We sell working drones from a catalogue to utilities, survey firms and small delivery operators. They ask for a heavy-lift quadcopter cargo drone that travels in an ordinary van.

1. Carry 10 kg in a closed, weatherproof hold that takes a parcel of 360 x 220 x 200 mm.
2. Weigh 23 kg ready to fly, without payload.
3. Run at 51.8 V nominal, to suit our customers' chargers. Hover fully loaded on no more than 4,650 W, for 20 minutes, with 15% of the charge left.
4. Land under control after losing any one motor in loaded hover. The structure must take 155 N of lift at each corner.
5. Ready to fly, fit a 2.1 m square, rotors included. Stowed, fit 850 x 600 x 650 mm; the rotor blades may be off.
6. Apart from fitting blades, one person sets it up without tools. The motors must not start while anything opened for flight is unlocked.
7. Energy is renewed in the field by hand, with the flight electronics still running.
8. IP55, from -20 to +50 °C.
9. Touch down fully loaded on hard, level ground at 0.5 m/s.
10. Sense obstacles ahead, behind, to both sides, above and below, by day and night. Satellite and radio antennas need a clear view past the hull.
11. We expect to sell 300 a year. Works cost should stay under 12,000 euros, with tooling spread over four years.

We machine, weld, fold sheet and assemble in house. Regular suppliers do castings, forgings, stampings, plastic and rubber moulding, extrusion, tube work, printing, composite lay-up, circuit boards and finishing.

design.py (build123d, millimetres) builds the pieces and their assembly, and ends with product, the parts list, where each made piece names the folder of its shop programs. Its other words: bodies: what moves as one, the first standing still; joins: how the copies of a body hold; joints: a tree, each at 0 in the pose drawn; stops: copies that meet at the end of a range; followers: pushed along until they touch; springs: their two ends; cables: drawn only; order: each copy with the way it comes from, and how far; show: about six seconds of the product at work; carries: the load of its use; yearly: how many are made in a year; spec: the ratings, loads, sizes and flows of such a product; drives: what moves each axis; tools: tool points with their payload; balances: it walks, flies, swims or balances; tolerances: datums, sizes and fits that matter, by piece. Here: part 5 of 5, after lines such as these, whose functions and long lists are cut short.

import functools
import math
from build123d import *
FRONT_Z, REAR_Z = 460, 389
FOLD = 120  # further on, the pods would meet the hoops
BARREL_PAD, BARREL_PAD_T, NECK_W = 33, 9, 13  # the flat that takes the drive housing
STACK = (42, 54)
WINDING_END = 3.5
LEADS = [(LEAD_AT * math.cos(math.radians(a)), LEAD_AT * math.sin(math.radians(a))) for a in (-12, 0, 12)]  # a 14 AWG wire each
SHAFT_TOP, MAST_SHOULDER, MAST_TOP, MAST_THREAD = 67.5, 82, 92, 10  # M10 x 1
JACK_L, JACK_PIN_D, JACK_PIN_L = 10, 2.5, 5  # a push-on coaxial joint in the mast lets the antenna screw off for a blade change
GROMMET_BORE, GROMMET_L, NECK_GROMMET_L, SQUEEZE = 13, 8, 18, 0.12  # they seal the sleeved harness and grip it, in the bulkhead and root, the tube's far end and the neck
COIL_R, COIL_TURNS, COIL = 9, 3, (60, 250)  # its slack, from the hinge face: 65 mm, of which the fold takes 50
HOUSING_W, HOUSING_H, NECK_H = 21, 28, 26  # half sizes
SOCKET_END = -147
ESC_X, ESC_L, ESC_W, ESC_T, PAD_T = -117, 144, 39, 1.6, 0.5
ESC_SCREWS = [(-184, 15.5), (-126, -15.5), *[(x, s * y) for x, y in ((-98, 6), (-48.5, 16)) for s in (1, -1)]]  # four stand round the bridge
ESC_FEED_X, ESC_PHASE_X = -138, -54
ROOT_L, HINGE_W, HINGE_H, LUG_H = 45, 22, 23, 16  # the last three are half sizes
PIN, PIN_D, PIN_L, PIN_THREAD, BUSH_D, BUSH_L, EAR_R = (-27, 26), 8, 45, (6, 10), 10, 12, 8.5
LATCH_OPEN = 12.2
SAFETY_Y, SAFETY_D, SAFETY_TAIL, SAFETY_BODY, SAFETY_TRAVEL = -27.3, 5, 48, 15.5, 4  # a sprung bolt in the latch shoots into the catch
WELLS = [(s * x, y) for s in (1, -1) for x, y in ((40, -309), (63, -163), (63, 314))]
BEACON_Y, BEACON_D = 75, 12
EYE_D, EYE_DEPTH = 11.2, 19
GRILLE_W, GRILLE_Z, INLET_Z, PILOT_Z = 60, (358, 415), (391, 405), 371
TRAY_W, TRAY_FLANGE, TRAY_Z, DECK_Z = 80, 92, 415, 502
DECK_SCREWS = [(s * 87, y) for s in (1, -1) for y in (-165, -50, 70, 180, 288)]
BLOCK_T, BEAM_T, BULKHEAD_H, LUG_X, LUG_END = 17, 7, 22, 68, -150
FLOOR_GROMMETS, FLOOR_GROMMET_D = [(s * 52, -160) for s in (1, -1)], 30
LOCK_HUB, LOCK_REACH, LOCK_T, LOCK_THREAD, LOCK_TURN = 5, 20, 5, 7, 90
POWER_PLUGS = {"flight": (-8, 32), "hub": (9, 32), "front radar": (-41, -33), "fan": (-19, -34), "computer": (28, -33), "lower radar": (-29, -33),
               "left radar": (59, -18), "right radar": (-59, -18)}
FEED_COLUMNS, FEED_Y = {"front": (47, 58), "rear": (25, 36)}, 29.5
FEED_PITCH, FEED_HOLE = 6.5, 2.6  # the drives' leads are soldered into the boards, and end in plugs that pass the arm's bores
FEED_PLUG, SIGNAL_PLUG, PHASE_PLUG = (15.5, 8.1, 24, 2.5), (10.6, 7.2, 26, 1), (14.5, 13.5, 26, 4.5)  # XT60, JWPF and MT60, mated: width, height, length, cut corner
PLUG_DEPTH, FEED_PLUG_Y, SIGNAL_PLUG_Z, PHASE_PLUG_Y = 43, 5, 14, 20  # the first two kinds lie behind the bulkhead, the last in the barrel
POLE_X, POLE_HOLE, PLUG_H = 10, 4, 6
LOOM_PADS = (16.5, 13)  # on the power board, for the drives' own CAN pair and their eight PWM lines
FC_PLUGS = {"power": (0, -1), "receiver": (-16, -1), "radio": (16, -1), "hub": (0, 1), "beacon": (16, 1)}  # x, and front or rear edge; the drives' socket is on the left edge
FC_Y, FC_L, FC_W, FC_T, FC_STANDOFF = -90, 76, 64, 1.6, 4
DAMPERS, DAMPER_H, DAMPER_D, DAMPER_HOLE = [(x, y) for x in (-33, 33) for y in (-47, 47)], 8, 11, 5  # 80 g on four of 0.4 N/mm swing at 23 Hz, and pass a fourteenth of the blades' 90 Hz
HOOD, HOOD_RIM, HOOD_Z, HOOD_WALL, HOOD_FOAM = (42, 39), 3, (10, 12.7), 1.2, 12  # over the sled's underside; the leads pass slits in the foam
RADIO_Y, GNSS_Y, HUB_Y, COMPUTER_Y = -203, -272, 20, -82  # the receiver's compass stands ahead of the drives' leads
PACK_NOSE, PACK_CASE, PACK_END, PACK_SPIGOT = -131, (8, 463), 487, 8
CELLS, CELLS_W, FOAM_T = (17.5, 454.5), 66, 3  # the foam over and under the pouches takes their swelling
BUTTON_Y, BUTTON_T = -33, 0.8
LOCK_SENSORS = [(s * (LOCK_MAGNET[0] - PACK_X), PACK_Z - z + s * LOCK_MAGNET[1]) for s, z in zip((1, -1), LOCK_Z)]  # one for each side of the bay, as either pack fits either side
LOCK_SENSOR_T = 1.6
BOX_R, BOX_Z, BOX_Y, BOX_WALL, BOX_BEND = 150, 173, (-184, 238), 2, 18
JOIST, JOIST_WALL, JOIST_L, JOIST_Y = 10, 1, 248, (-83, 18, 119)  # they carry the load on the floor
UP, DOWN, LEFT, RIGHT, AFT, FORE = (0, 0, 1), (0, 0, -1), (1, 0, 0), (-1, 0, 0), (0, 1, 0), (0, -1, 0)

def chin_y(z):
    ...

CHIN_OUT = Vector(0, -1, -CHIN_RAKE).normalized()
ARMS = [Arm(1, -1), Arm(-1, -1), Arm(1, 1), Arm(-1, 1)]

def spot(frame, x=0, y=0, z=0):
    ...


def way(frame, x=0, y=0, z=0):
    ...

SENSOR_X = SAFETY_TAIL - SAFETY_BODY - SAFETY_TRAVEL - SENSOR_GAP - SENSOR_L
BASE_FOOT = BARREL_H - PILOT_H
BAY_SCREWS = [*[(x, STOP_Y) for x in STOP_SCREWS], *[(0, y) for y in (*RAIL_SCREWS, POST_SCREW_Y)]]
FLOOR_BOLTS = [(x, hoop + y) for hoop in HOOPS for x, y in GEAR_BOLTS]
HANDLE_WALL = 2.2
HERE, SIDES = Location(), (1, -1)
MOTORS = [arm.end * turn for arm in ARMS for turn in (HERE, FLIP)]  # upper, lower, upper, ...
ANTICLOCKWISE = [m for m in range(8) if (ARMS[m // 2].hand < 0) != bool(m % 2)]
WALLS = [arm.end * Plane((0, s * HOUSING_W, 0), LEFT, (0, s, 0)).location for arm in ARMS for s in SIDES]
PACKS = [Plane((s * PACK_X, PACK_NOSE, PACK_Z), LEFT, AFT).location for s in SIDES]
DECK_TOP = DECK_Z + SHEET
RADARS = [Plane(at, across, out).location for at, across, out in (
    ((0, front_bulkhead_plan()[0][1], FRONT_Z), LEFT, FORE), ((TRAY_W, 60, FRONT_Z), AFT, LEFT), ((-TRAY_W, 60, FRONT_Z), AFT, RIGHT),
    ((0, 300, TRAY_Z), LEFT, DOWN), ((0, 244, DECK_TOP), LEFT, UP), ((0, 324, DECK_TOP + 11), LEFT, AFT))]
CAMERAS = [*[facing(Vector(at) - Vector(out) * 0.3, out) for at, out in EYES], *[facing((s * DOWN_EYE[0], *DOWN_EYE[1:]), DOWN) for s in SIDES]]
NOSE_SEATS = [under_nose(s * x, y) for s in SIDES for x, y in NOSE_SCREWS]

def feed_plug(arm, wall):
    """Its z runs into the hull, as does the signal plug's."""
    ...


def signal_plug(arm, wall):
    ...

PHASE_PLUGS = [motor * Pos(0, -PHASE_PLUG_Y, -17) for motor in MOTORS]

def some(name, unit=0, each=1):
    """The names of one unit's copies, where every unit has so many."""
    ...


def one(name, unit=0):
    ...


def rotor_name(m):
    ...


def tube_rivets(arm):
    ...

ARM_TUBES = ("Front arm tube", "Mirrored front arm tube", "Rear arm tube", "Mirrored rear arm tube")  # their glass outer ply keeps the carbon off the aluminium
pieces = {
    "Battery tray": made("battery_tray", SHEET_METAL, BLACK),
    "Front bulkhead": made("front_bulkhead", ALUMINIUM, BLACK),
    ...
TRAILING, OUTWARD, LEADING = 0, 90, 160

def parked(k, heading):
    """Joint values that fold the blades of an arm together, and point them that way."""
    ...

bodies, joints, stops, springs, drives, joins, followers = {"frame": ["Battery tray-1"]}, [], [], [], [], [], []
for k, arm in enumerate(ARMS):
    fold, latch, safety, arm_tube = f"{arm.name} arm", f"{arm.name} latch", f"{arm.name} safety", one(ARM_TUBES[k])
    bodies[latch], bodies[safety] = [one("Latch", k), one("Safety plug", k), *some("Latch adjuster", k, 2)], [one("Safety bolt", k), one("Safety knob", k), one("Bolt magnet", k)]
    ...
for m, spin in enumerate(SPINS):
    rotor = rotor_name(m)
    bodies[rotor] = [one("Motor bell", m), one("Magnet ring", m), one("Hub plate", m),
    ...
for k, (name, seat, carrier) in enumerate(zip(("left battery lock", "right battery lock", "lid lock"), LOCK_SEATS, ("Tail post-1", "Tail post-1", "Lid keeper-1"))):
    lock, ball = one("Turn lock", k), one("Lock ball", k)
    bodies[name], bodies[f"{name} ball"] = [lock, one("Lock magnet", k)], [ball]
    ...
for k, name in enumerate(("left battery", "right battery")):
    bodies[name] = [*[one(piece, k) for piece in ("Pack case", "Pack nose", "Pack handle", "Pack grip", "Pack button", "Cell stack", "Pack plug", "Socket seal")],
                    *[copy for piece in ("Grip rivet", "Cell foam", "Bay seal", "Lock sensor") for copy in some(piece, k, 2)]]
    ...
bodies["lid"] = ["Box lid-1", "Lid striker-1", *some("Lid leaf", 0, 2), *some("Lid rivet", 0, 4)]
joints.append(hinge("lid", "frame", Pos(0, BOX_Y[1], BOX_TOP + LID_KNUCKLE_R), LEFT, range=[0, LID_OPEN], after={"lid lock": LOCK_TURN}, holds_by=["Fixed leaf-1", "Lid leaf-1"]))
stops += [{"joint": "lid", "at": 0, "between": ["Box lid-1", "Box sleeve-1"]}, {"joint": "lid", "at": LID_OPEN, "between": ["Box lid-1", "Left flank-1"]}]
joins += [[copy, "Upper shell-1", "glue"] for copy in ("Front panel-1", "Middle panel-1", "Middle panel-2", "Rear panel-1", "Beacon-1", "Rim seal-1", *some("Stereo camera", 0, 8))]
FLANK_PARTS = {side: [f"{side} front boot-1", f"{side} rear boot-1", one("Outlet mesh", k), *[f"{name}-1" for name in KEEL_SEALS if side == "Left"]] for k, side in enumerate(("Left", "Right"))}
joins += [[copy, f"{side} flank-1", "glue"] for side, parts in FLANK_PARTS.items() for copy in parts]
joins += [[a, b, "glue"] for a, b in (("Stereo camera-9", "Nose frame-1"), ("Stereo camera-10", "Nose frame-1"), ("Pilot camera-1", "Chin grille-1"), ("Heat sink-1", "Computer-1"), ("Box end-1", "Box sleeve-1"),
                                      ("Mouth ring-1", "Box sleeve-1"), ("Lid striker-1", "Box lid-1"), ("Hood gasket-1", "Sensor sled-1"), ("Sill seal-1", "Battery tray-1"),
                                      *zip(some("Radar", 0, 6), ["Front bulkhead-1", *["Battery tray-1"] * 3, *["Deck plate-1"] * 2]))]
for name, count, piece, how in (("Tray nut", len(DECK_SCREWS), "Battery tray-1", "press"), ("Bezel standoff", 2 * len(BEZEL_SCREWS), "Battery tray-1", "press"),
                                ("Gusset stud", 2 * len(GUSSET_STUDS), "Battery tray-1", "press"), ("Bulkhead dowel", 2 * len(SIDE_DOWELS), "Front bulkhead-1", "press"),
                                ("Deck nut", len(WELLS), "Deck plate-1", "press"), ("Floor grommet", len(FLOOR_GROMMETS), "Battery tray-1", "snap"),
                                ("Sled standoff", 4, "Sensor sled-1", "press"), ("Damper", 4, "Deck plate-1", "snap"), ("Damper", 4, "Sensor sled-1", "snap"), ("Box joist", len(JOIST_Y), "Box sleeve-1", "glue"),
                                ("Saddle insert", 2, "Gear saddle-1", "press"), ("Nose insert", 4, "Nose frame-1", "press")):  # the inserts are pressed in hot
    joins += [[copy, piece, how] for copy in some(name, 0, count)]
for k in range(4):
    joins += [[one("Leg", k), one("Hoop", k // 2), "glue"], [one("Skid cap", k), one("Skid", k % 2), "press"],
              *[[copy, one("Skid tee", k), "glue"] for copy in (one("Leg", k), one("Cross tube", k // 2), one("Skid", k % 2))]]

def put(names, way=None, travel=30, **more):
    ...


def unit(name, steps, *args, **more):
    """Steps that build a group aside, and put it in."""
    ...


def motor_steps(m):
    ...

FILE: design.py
def arm_steps(k):
    arm = ARMS[k]
    out, back, side, up, down = way(arm.hinge, 1), way(arm.hinge, -1), way(arm.hinge, y=-1), way(arm.upright, z=1), way(arm.upright, z=-1)
    bolt = unit(f"{arm.name} safety", [put(one("Safety bolt", k)), put(one("Bolt magnet", k), back, 10)], out, 50)
    latch = [put(one("Latch", k)), *bolt, put(one("Safety knob", k), side), put(one("Safety spring", k), out),
             put([one("Safety plug", k), *some("Latch adjuster", k, 2)], out, 45)]
    root = [put(one("Hinge root", k)), *[put(copy, way(arm.hinge, z=s), 25) for name in ("Hinge bush", "Friction washer") for copy, s in zip(some(name, k, 2), SIDES)],
            put(one("Latch spring", k), side), *unit(f"{arm.name} latch", latch, side), put(one("Latch pin", k), up, 50), put(one("Latch screw", k), down), put(some("Root dowel", k, 2), back)]
    boards, covers = [], []
    for m in (2 * k, 2 * k + 1):  # each board's leads are threaded through its windows and out at the housing's ends, before barrel and tube go on
        front, behind = way(WALLS[m], z=1), way(WALLS[m], z=-1)
        boards += [put(one("Thermal pad", m), front), put(one("Drive board", m), front), put(some("Drive board screw", m, len(ESC_SCREWS)), front)]
        covers += [*unit(f"cover {m + 1}", [put(one("Drive cover", m)), put(one("Light lens", m), behind)], front), put(some("Cover screw", m, 6), front)]
    limb = [put(one("Drive housing", k)), put(one("Conduit", k), back, 135), *boards, put([one("Neck grommet", k), *some("Neck dowel", k, 2)], out), put(one("Barrel", k), out),
            *[put(some("Neck bolt", k, 4)[low::2], path=[way(arm.end, -26), way(arm.end, z=s * 15)]) for low, s in ((0, -1), (1, 1))],
            *unit(f"{arm.name} tube", [put(one(ARM_TUBES[k])), put(one("Tube grommet", k), out)], back, 55), put(one("Knuckle", k), back, 55), put(one("Latch sensor", k), back),
            *[put(rivet, way(place, z=1), 20) for rivet, place in zip(some("Tube rivet", k, 4), tube_rivets(arm))], *motor_steps(2 * k), *motor_steps(2 * k + 1), *covers]
    # The hull's leads reach out through the root, are plugged to the arm's, and go back in; the slit grommet follows them
    through, past = way(arm.upright, 130), way(arm.upright, FEED_PLUG[2] + 0.5)
    plugs = [*[put(copy, path=[way(arm.upright, z=-wall * SIGNAL_PLUG_Z), through]) for copy, wall in zip(some("Signal plug", k, 2), SIDES)],
             *[put(copy, path=[past, way(arm.upright, y=wall * FEED_PLUG_Y), through]) for copy, wall in zip(some("Feed plug", k, 2), SIDES)], put(one("Root grommet", k), out, 70)]
    return [*unit(f"{arm.name} root", root, out, 120), put(some("Root bolt", k, 4), out, 60), *plugs,
            *unit(f"{arm.name} arm", limb, path=[way(arm.hinge, y=10), way(arm.hinge, 130)], aside={copy: way(arm.hinge, SAFETY_TRAVEL) for copy in bodies[f"{arm.name} safety"]}),
            put(one("Hinge pin", k), down, 70), put(one("Hinge spring", k), up), put(one("Hinge screw", k), up)]


def plunger_step(k):
    return put([one("Lock plunger", k), one("Lock ball", k)], FORE, 35)


def flank_steps(k, side, out):
    inward = (-out[0], 0, 0)
    parts = [put(copy, FORE if "mesh" in copy else inward, 20 if "mesh" in copy else 135) for copy in FLANK_PARTS[side]]
    return [*unit(f"{side.lower()} flank", [put(f"{side} flank-1"), *parts], out, 190), put(one("Flank screw", k), out, 70),
            *[put(one("Nose screw", n), way(NOSE_SEATS[n], z=1)) for n in (2 * k, 2 * k + 1)],
            *unit(f"window {k + 1}", [put(one("Window bezel", k)), put(one("Window pane", k), out)], out, 50),
            *unit(f"vent {k + 1}", [put(one("Side vent", k)), put(one("Vent membrane", k), inward)], out, 50), put(some("Bezel screw", k, 4), out, 50)]


def gear_steps():
    steps = []
    for k in range(2):
        tees = [put(one("Cross tube", k)), put(one("Skid tee", 2 * k), LEFT, 40), put(one("Skid tee", 2 * k + 1), RIGHT, 40)]
        steps += unit(f"hoop {k + 1}", [*tees, put(some("Leg", k, 2), UP), put(one("Hoop", k), UP, 40)], *([UP] if k else []))
    return [*steps, put(some("Skid", 0, 2), AFT, 540), put(some("Skid cap", 0, 2), FORE, 40), put(some("Skid cap", 1, 2), AFT, 40)]


order = [
    put("Battery tray-1"), put(some("Tray nut", 0, len(DECK_SCREWS)), DOWN), put(some("Bezel standoff", 0, 4), RIGHT), put(some("Bezel standoff", 1, 4), LEFT), put(some("Floor grommet", 0, 2), UP),
    put(some("Gusset stud", 0, 4), RIGHT), put(some("Gusset stud", 1, 4), LEFT), put("Landing bridge-1", FORE, 45), put("Front bulkhead-1", FORE, 65),
    *[put([*some("Bulkhead dowel", k, 2), *some("Bulkhead screw", k, 4), one("Bridge screw", k)], out) for k, out in enumerate((LEFT, RIGHT))],
    *unit("fan", [put("Fan frame-1"), put(["Fan-1", "Fan rotor-1"], AFT), put(some("Fan screw", 0, 2), AFT)], DOWN),
    put("Rear bulkhead-1", DOWN), put([*some("Floor screw", 0, len(FLOOR_BOLTS) - 2), *some("Long floor screw", 0, 2), *some("Short floor screw", 0, 2)], UP, 100),
    *[step for k, out in enumerate((LEFT, RIGHT)) for step in (put(one("Gusset", k), out), put([*some("Gusset nut", k, 4), *some("Gusset screw", k, 4)], out))],
    put("Computer-1", DOWN, 50), put(some("Computer screw", 0, 4), UP, 100), put("Heat sink-1", DOWN, 50),
    *unit("power", [put("Power board-1"), put(some("Pack socket", 0, 2), AFT)], path=[(0, 6, 0), (0, 0, 125)]), put(some("Power board screw", 0, 4), AFT),
    put("Bay stop-1", path=[(0, 9.5, 0), (0, 0, 100)]), put("Bay rail-1", UP, 100), *unit("tail post", [put("Tail post-1"), plunger_step(0), plunger_step(1)], UP, 100),
    put(some("Rail screw", 0, len(BAY_SCREWS)), DOWN, 55), put("Sill seal-1", DOWN),
    *[put(one("Radar", k), way(RADARS[k], z=1), 50) for k in range(4)], put(some("Deck standoff", 0, 2), UP),
    *unit("nose", [put("Nose frame-1"), *[put(one("Nose insert", n), way(seat, z=1)) for n, seat in enumerate(NOSE_SEATS)], put(some("Stereo camera", 4, 2), UP)], FORE),
    put(some("Nose frame screw", 0, 4), FORE),
    *unit("deck", [put("Deck plate-1"), put(some("Deck nut", 0, len(WELLS)), DOWN),
                   put(["Radio-1", "Satellite receiver-1", "Vision hub-1", "Radar-5", "Radar-6", *some("Damper", 0, 4)], UP), put(some("Module screw", 0, 6), DOWN),
                   *unit("sled", [put("Sensor sled-1"), put(some("Sled standoff", 0, 4), DOWN), put(["Flight board-1", "Hood gasket-1"], UP), put("Flight hood-1", UP),
                                  put(some("Flight board screw", 0, 4), UP)], UP)], UP),
    put([*some("Deck screw", 0, len(DECK_SCREWS) + 2), one("Rail screw", len(BAY_SCREWS))], UP),
    put(some("Gear saddle", 0, 2), DOWN), put("Saddle insert-1", LEFT), put("Saddle insert-2", RIGHT),
    *unit("landing gear", gear_steps(), DOWN), put(some("Gear clamp", 0, 2), DOWN), put(some("Gear bolt", 0, 8), DOWN, 60),
    *flank_steps(0, "Left", LEFT), *flank_steps(1, "Right", RIGHT),
    *unit("grille", [put("Chin grille-1"), put(["Pilot camera-1", "Inlet mesh-1"], AFT), put(some("Mesh rivet", 0, 4), CHIN_OUT)], FORE), put(some("Grille screw", 0, 4), FORE),
    *[step for k in (2, 3, 0, 1) for step in arm_steps(k)],
    *unit("top", [put("Upper shell-1"), put(["Front panel-1", *some("Middle panel", 0, 2), "Rear panel-1"], UP), put(some("Breather", 0, 2), UP), put("Beacon-1", DOWN, 80),
                  *[put(one("Stereo camera", k), path=[way(CAMERAS[k], z=-21), (0, 0, -80)]) for k in range(8)], put("Rim seal-1", DOWN, 50)], UP, 90),
    put(some("Shell screw", 0, 6), UP, 45),
    *unit("box", [put("Box sleeve-1"), put(some("Box joist", 0, len(JOIST_Y)), path=[(0, 0, 20), (0, 400, 0)]), put("Mouth ring-1", AFT),
                  put("Box end-1", FORE), *unit("keeper", [put("Lid keeper-1"), plunger_step(2)], RIGHT), put(some("Keeper screw", 0, 2), LEFT)], AFT, 480),
    put("Box backing-1", DOWN), put(some("Box screw", 0, 4), DOWN),
    *unit("lid", [put("Box lid-1"), put("Lid striker-1", AFT), *[put([one("Fixed leaf", k), one("Lid leaf", k)], UP) for k in range(2)], put(some("Lid rivet", 0, 4), UP)], AFT, 130),
    put(some("Sleeve rivet", 0, 4), UP, 8),
    *[step for k in range(2) for step in unit(f"pack {k + 1}", [
        put(one("Pack case", k)), *unit(f"cells {k + 1}", [put(one("Cell stack", k)), *[put(foam, out) for foam, out in zip(some("Cell foam", k, 2), (UP, DOWN))]], AFT, 460),
        *unit(f"pack nose {k + 1}", [put(one("Pack nose", k)), put(one("Pack plug", k), AFT), put(one("Socket seal", k), FORE)], FORE),
        *unit(f"pack handle {k + 1}", [put(one("Pack handle", k)), put(some("Lock sensor", k, 2), FORE), put([one("Pack grip", k), one("Pack button", k)], AFT), put(some("Grip rivet", k, 2), AFT),
                                       *[put(tape, out) for tape, out in zip(some("Bay seal", k, 2), (DOWN, UP))]], AFT)], AFT, 510)],
    put(some("Lock stop", 0, 3), AFT), *[step for k in range(3) for step in unit(f"lock {k + 1}", [put(one("Turn lock", k)), put(one("Lock magnet", k), FORE, 10)], AFT)], put(some("Lock wave washer", 0, 3), AFT), put(some("Lock screw", 0, 3), AFT),
]


# ---------------------------------------------------------------- Cables

def cable(d, finish, *points):
    """points: (place, direction) on the frame, or (place, direction, body)."""
    return {"d": d, "finish": f"{finish} rubber", "through": [[p[2] if len(p) > 2 else "frame", list(p[0]), list(p[1])] for p in points]}


def through_arm(arm, y, z):
    """From the bulkhead's mouth, through the root's trough, and along the tube in loose turns."""
    body, along, quarters = f"{arm.name} arm", way(arm.upright, 1), 4 * COIL_TURNS
    step, coil = (COIL[1] - COIL[0]) / quarters, []
    for k in range(quarters + 1):
        turn = arm.upright * Pos(COIL[0] + k * step, y, z) * Rot(90 * k, 0, 0)
        coil.append((spot(turn, 0, COIL_R), way(turn, step, 0, COIL_R * math.pi / 2 * (0 < k < quarters)), body))
    return [(spot(arm.upright, -ROOT_L - BLOCK_T - 6, y, z), along), (spot(arm.upright, PIN[0], y, z), along), (spot(arm.upright, 8, y, z), along, body),
            *coil, *[(spot(arm.end, SOCKET_END - x, y, z), along, body) for x in (GROMMET_L + 4, 4)]]


def through_floor(side, across, ahead):
    """Down through a floor grommet, so far from its middle, and aft under the tray."""
    x, y = FLOOR_GROMMETS[0]
    return [((side * (x + across), y - ahead, TRAY_Z + 1), (0, 0.3, -1)), ((side * (x + across), y + 24, TRAY_Z - 18 - ahead), AFT)]


def from_board(arm, wall, lane):
    """From a drive's pads on the power board, round a loop that lets its plug out through the hinge root. lane: 1 plus, -1 minus, 0 data."""
    column, row, s = wall * arm.hand < 0, 1 - lane, arm.side
    x = FEED_COLUMNS["front" if arm.front else "rear"][column]
    pad = ((s * x, LUG_END, FRONT_Z + FEED_Y - lane * FEED_PITCH), FORE)
    if arm.front:
        r, z = 18 + 4 * column, FRONT_Z - 4 * lane
        return [pad, ((s * (30 + r), -200, z + 28), FORE), ((s * 30, -200 - r, z + 22), (-s, 0, -0.3)), ((s * (30 - r), -196, z + 11), (0, 1, -0.3)), ((s * 30, -196 + r, z + 2), (s, 0, 0))]
    floor, r, x_under = through_floor(s, 4 * column - 2, 4 * row - 4), 20 - 4 * row, 50 + 4 * column
    loop = [((s * (x_under - 10 * k), 70 + r * math.sin(k * math.pi / 2), 378 + r * math.cos(k * math.pi / 2)), heading) for k, heading in enumerate((AFT, DOWN, FORE, UP, AFT))]
    return [pad, ((s * x, LUG_END - 12 - 4 * row, FRONT_Z + 8), DOWN), *floor, *loop, ((s * (6 + 4 * column), 135, REAR_Z + 4 * lane), AFT)]


def at_drive(arm, x, wall, z, sense):
    """Where a lead is soldered into a drive board."""
    return spot(arm.end, x, wall * (HOUSING_W + PAD_T), z), way(arm.end, y=sense * wall), f"{arm.name} arm"


cables = []
for k, arm in enumerate(ARMS):
    body, along = f"{arm.name} arm", way(arm.end, 1)
    # The harness is sleeved through the hinge, and a shock cord, tied to that sleeve, draws it back as the arm opens
    cables.append(cable(3, "white", (spot(arm.upright, COIL[0]), along, body), (spot(arm.end, SOCKET_END - GROMMET_L - 4), along, body)))
    cables.append(cable(1.6, "grey", *[(spot(arm.hinge, x, y), way(arm.hinge, *heading), body) for x, y, heading in
                                       ((SENSOR_X, SAFETY_Y, RIGHT), (1, -HINGE_W + 1, AFT), (1, -13, AFT), (8, -7.5, LEFT))],
                        *[(spot(arm.end, SOCKET_END - x, 0, 4.5), along, body) for x in (GROMMET_L + 4, 4)], at_drive(arm, ESC_FEED_X + 2, 1, 1.3, 1)))
    for wall in SIDES:
        motor, phases = MOTORS[2 * k + (wall < 0)], PHASE_PLUGS[2 * k + (wall < 0)]
        for lane, d, colour, (x, y) in zip((1, 0, -1), (3.2, 2.6, 3.2), ("red", "grey", "black"), LEADS):
            plug, length, pole = (feed_plug(arm, wall), FEED_PLUG[2], -3.6 * wall * lane) if lane else (signal_plug(arm, wall), SIGNAL_PLUG[2], 0)
            u, v, rise = 3.5 * (1 - 2 * abs(lane)), 3.5 * lane, way(motor, z=1)
            cables += [cable(d, colour, *from_board(arm, wall, lane), (spot(plug, pole, 0, length), along)),
                       cable(d, colour, (spot(plug, pole), along), *through_arm(arm, -3.2 * wall, -4 * wall * lane), at_drive(arm, ESC_FEED_X, wall, -wall * FEED_PITCH * lane, 1)),
                       cable(3.2, "black", at_drive(arm, ESC_PHASE_X, wall, wall * FEED_PITCH * lane, -1),
                             *[(spot(arm.end, at, 3.3 * wall, 3.4 * wall * lane), along, body) for at in (-BARREL_PAD - GROMMET_L, BARREL_PAD_T - BARREL_PAD)],
                             (spot(motor, u - 2, v, -14), way(motor, z=-1), body), (spot(motor, u, v - PHASE_PLUG_Y / 2, -27), way(motor, y=-1), body), (spot(phases, u, v), rise, body)),
                       cable(3.2, "black", (spot(phases, u, v, PHASE_PLUG[2]), rise, body), (spot(motor, u, -9, 19 - v), way(motor, y=1), body), (spot(motor, 14, v, 19), way(motor, 1), body),
                             *[(spot(motor, x, y, z), rise, body) for z in (BASE_FOOT - 1, STACK[0] - WINDING_END)])]
        if arm.front:
            x, (y, half, top) = arm.side * 12, (GNSS_Y, 18, 5) if wall > 0 else (RADIO_Y, 21, 6)
            start = ([((arm.side * 30, y, DECK_TOP + top), (arm.side, 0, 0)), ((arm.side * 44, y, DECK_Z - 4), DOWN)] if wall < 0 else
                     [((x, y + half, DECK_TOP + top), AFT), ((arm.side * 48, -228, DECK_TOP + top), (arm.side * 0.3, 1, 0)), ((arm.side * 54, -214, DECK_Z - 4), DOWN)])
            cables.append(cable(1.8, "brown", *start, ((arm.side * 66, -213 - 2 * wall, 470), (arm.side, 0.2, -1)), *through_arm(arm, 0, 1.5 * wall), (spot(arm.end, -22, 0, 1.5 * wall), along, body),
                                (spot(motor, z=24), way(motor, z=1), body), (spot(motor, z=MAST_TOP - JACK_L), way(motor, z=1), body)))
for k, (pack, body) in enumerate(zip(PACKS, ("left battery", "right battery"))):
    cables += [cable(5.5, colour, (spot(pack, x, 0, 8), AFT, body), (spot(pack, x, 0, CELLS[0]), AFT, body)) for x, colour in ((POLE_X, "red"), (-POLE_X, "black"))]
    cables.append(cable(2.2, "grey", (spot(pack, z=8), AFT, body), (spot(pack, z=CELLS[0]), AFT, body)))
    cables.append(cable(1.4, "grey", (spot(pack, 0, BUTTON_Y, CELLS[1]), AFT, body), (spot(pack, 0, BUTTON_Y, PACK_END), AFT, body)))
    cables += [cable(1.4, "grey", (spot(pack, x, y, CELLS[1]), AFT, body), (spot(pack, x, y, PACK_END - HANDLE_WALL - LOCK_SENSOR_T), AFT, body)) for x, y in LOCK_SENSORS]

FC_TOP, OVER_DECK, HUB_FRONT, HUB_BACK = DECK_TOP + DAMPER_H + FC_STANDOFF + FC_T, DECK_TOP + 5, HUB_Y - 28, HUB_Y + 28
FC_PLUG_Z = FC_TOP + 2


def power_plug(name):
    x, y = POWER_PLUGS[name]
    return (x, LUG_END - PLUG_H, FRONT_Z + y), FORE


def flight_plug(name):
    x, edge = FC_PLUGS[name]
    return (x, FC_Y + edge * FC_W / 2, FC_PLUG_Z), (0, edge, 0)


def up_from_board(name):
    """From the power board, up through the deck."""
    return [power_plug(name), ((POWER_PLUGS[name][0], -168, DECK_Z + 1), UP)]


def down_from_board(name):
    x = POWER_PLUGS[name][0]
    return [power_plug(name), *through_floor(math.copysign(1, x), math.copysign(7, abs(x) - FLOOR_GROMMETS[0][0]), 3)]


def to_hub(x, lane, z=OVER_DECK):
    """Aft along the deck, outside the flight board, and into the hub's side."""
    s = math.copysign(1, x)
    return [((x, -150, z), AFT), ((x, HUB_Y - 44 + 6 * lane, z), AFT), ((s * 30, HUB_Y - 24 + 6 * lane, z), (-s, 0, 0))]


def backward(points):
    return [(at, tuple(-v for v in heading)) for at, heading in reversed(points)]


cables += [
    cable(1.8, "brown", ((7, chin_y(PILOT_Z) + 4.5, PILOT_Z), LEFT), ((24, -211, 390), UP), ((24, -211, 416), UP), ((0, -176, 470), UP), ((-26, -170, DECK_Z + 1), UP), *to_hub(-46, 0, OVER_DECK + 6)),
    cable(3.5, "blue", ((32, -96, 409), LEFT), *backward(through_floor(1, 0, 8)), ((38, -176, 470), UP), ((36, -173, DECK_Z + 1), UP), *to_hub(51, 3, OVER_DECK + 6)),
    cable(3.5, "blue", ((-30, RADIO_Y + 8, OVER_DECK + 2), RIGHT), ((-51, RADIO_Y + 32, OVER_DECK + 6), AFT), *to_hub(-51, 3, OVER_DECK + 6)),
    cable(3, "black", *up_from_board("flight"), ((0, -150, FC_PLUG_Z), AFT), (flight_plug("power")[0], AFT)),
    cable(4, "grey", ((LOOM_PADS[0], LUG_END, FRONT_Z + LOOM_PADS[1]), FORE), ((22, -172, DECK_Z - 8), UP), ((40, -160, FC_PLUG_Z), (1, 0.6, 0)), ((60, -112, FC_PLUG_Z), AFT),
          ((HOOD[0] + 2, FC_Y, FC_PLUG_Z), RIGHT), ((FC_L / 2, FC_Y, FC_PLUG_Z), RIGHT)),
    cable(3, "black", *up_from_board("hub"), *to_hub(46, 0, OVER_DECK + 6)),
    cable(2.2, "black", flight_plug("receiver"), ((-12, RADIO_Y, DECK_TOP + 17), FORE), ((0, GNSS_Y + 18, OVER_DECK + 2), FORE)),
    cable(2.2, "black", flight_plug("radio"), ((16, RADIO_Y + 21, OVER_DECK + 2), FORE)),
    cable(2.2, "black", flight_plug("hub"), ((0, HUB_FRONT, OVER_DECK + 3), AFT)),
    cable(2, "black", flight_plug("beacon"), ((10, HUB_Y, DECK_TOP + 20), AFT), ((0, BEACON_Y - 9, 529), AFT)),
    cable(3, "black", *down_from_board("computer"), ((32, -110, 409), RIGHT)),
    cable(1.6, "red", power_plug("fan"), ((-34, -166, 427), RIGHT), ((-46, -167, 416), DOWN), ((-20, -161, 402), LEFT)),
    cable(2, "black", power_plug("front radar"), ((0, -200, 488), FORE), ((0, -236, 492), FORE), (spot(RADARS[0], 0, 11, 4), DOWN)),
    cable(2, "black", *down_from_board("lower radar"), ((-38, -50, 384), AFT), ((0, 0, 400), AFT), ((0, 180, 406), AFT), ((0, 289, TRAY_Z - 4), AFT)),
    cable(2, "black", ((0, 233, DECK_TOP + 4), FORE), ((0, HUB_BACK, OVER_DECK), FORE)),
    cable(2, "black", ((10, 324, DECK_TOP + 11), FORE), ((28, 244, DECK_TOP + 12), FORE), ((8, HUB_BACK, OVER_DECK), FORE)),
]
for k, s in enumerate(SIDES):
    nose, front, back, tail = [spot(camera, z=-EYE_DEPTH - 9) for camera in CAMERAS[4 * k:4 * k + 4]]
    cables += [
        cable(2, "black", *down_from_board(("left radar", "right radar")[k]), ((s * 76, -20, 409), AFT), ((s * 84, 10, 428), UP), ((s * 84, 38, FRONT_Z), AFT)),
        cable(1.6, "black", (nose, AFT), ((s * 74, -300, 494), AFT), ((s * 80, -270, OVER_DECK - 2), AFT), ((s * 74, -200, OVER_DECK), AFT), *to_hub(s * 52, 2)),
        cable(1.6, "black", (spot(CAMERAS[8 + k], z=-EYE_DEPTH - 9), UP), ((s * 30, -330, 498), (0, 0.4, 1)), ((s * 26, -312, OVER_DECK - 1), AFT), ((s * 38, -280, OVER_DECK), AFT),
              ((s * 38, -240, OVER_DECK + 7), AFT), *to_hub(s * 47, 1)),
        cable(1.6, "black", (front, (-s, 0, 0)), ((s * 56, 0, 516), AFT), ((s * 30, HUB_Y + 6, OVER_DECK + 3), (-s, 0, 0))),
        cable(1.6, "black", (back, (-s, 0, 0)), ((s * 22, 110, 514), FORE), ((s * 16, HUB_BACK, OVER_DECK), FORE)),
        cable(1.6, "black", (tail, FORE), ((s * 40, 200, OVER_DECK), FORE), ((s * 24, HUB_BACK, OVER_DECK), FORE)),
    ]

FLOWN = {rotor_name(m): 1080 if m in ANTICLOCKWISE else -1080 for m in range(8)}


def stowed(arms, heading):
    return {joint: FLOWN.get(joint, 0) + value for k in arms for joint, value in parked(k, heading).items()}


def all_of(kind, arms, value):
    return {f"{ARMS[k].name} {kind}": value for k in arms}


show = [{"move": {"lid lock": LOCK_TURN}, "seconds": 0.2}, {"move": {"lid": 70}, "seconds": 0.4}, {"move": {"lid": 0}, "seconds": 0.4}, {"move": {"lid lock": 0}, "seconds": 0.2},
        {"move": FLOWN, "seconds": 2.4, "steady": True}, {"move": all_of("safety", range(4), SAFETY_TRAVEL), "seconds": 0.1},
        {"move": {**stowed((0, 1), OUTWARD), **stowed((2, 3), LEADING), **all_of("latch", range(4), LATCH_OPEN)}, "seconds": 0.7},
        {"move": all_of("arm", (2, 3), 95), "seconds": 0.7}, {"move": {**all_of("arm", (2, 3), FOLD), **stowed((2, 3), OUTWARD)}, "seconds": 0.5},
        {"move": all_of("arm", (0, 1), FOLD), "seconds": 0.8}, {"move": {**all_of("latch", range(4), 0), **all_of("safety", range(4), 0)}, "seconds": 0.1}]

product = {
    "name": "Titan heavy-lift cargo drone",
    "yearly": 300,
    "pieces": pieces,
    "bodies": bodies,
    "joins": joins,
    "joints": joints,
    "stops": stops,
    "springs": springs,
    "followers": followers,
    "drives": drives,
    "balances": True,
    "tools": [{"on": "Box sleeve-1", "at": [0, sum(BOX_Y) / 2, BOX_Z], "payload_kg": 10}],
    "carries": [{"on": ["Box sleeve-1"], "newtons": 100}],

    # Rails: 51.8 V (58.8 V full), 90 A in loaded hover and 220 A peak, from two packs through their sockets to the power board; braking current goes back into the packs.
    #   Separately fused converters give 12 V 3.3 A (computer and hub, 2.8 A), 12 V 1 A (four radars, fan and second 5 V, 0.85 A at most), each with a fuse to every branch,
    #   12 V 1 A (radio) and two 5 V feeds, which diodes join on the flight board; 3.3 V is made there and on each drive board.
    # Motors: each has its own drive board (34 A peak from the supply), fed through its arm by a 14 AWG pair with a 40 A fuse and an XT60 plug, and by a
    #   signal lead with a JWPF plug; three 14 AWG phase wires go on through an MT60 plug in the barrel. They have no brake or encoder: the drive reads
    #   the phases' voltages and currents, and brakes electrically. Each board carries its arm's green light.
    # Commands: each drive has a PWM line of its own, and falls back on the drives' CAN bus (250 kbit/s, stubs under 1.1 m, transceivers that bear 60 V).
    #   Packs, radars, hub and computer are on another bus; in each pack a pair leads it from the plug's signal contacts to the protection board.
    # Latch sensors: Hall switches, 12 V, one to each arm, read by one of its drive boards; the flight board won't start the motors until all four see their safety bolt shot.
    # Lock sensors: Hall switches, 5 V, two in each pack, read by its protection board. The one beside the pack's own lock sees that lock's magnet;
    #   the flight board also waits until both packs report this on their bus.
    # Flight board: 5 V, both buses and the eight PWM lines by way of the power board; leads to the satellite receiver, radio, vision hub and beacon.
    #   Its lead from the power board crosses pins 5 and 8 (ground and CAN low).
    # Satellite and link antennas: a coaxial lead each, from a jack in the mast through the front arm, to the receiver and the radio.
    # Pilot camera, ten stereo cameras, upper and rear radar: to the vision hub, whose Ethernet leads take the pictures to the computer and the radio.
    #   Other radars, computer and fan: to the power board.
    # Stop: the radio's motor stop and a drive's timeout on both its paths cut the drives, and the button on each pack opens its switch.
    "cables": cables,
    "order": order,
    # The tray's dowel holes are reamed through into the front bulkhead once that is bolted in; the other dowels slip into their second piece
    "tolerances": {"together": [["Battery tray", "Front bulkhead"]]},
    "show": show,
    # IP55 rests on boots round the arm roots, lapped seams, screened vents, a hood over the flight board, gaskets at the packs and drive covers, coated boards and sealed bearings
    "spec": {"grams": 23000, "volts": 51.8, "watts": 4650, "ip": 55, "loads": [{"on": barrel, "newtons": 155, "way": list(UP)} for barrel in some("Barrel", 0, 4)]},
}
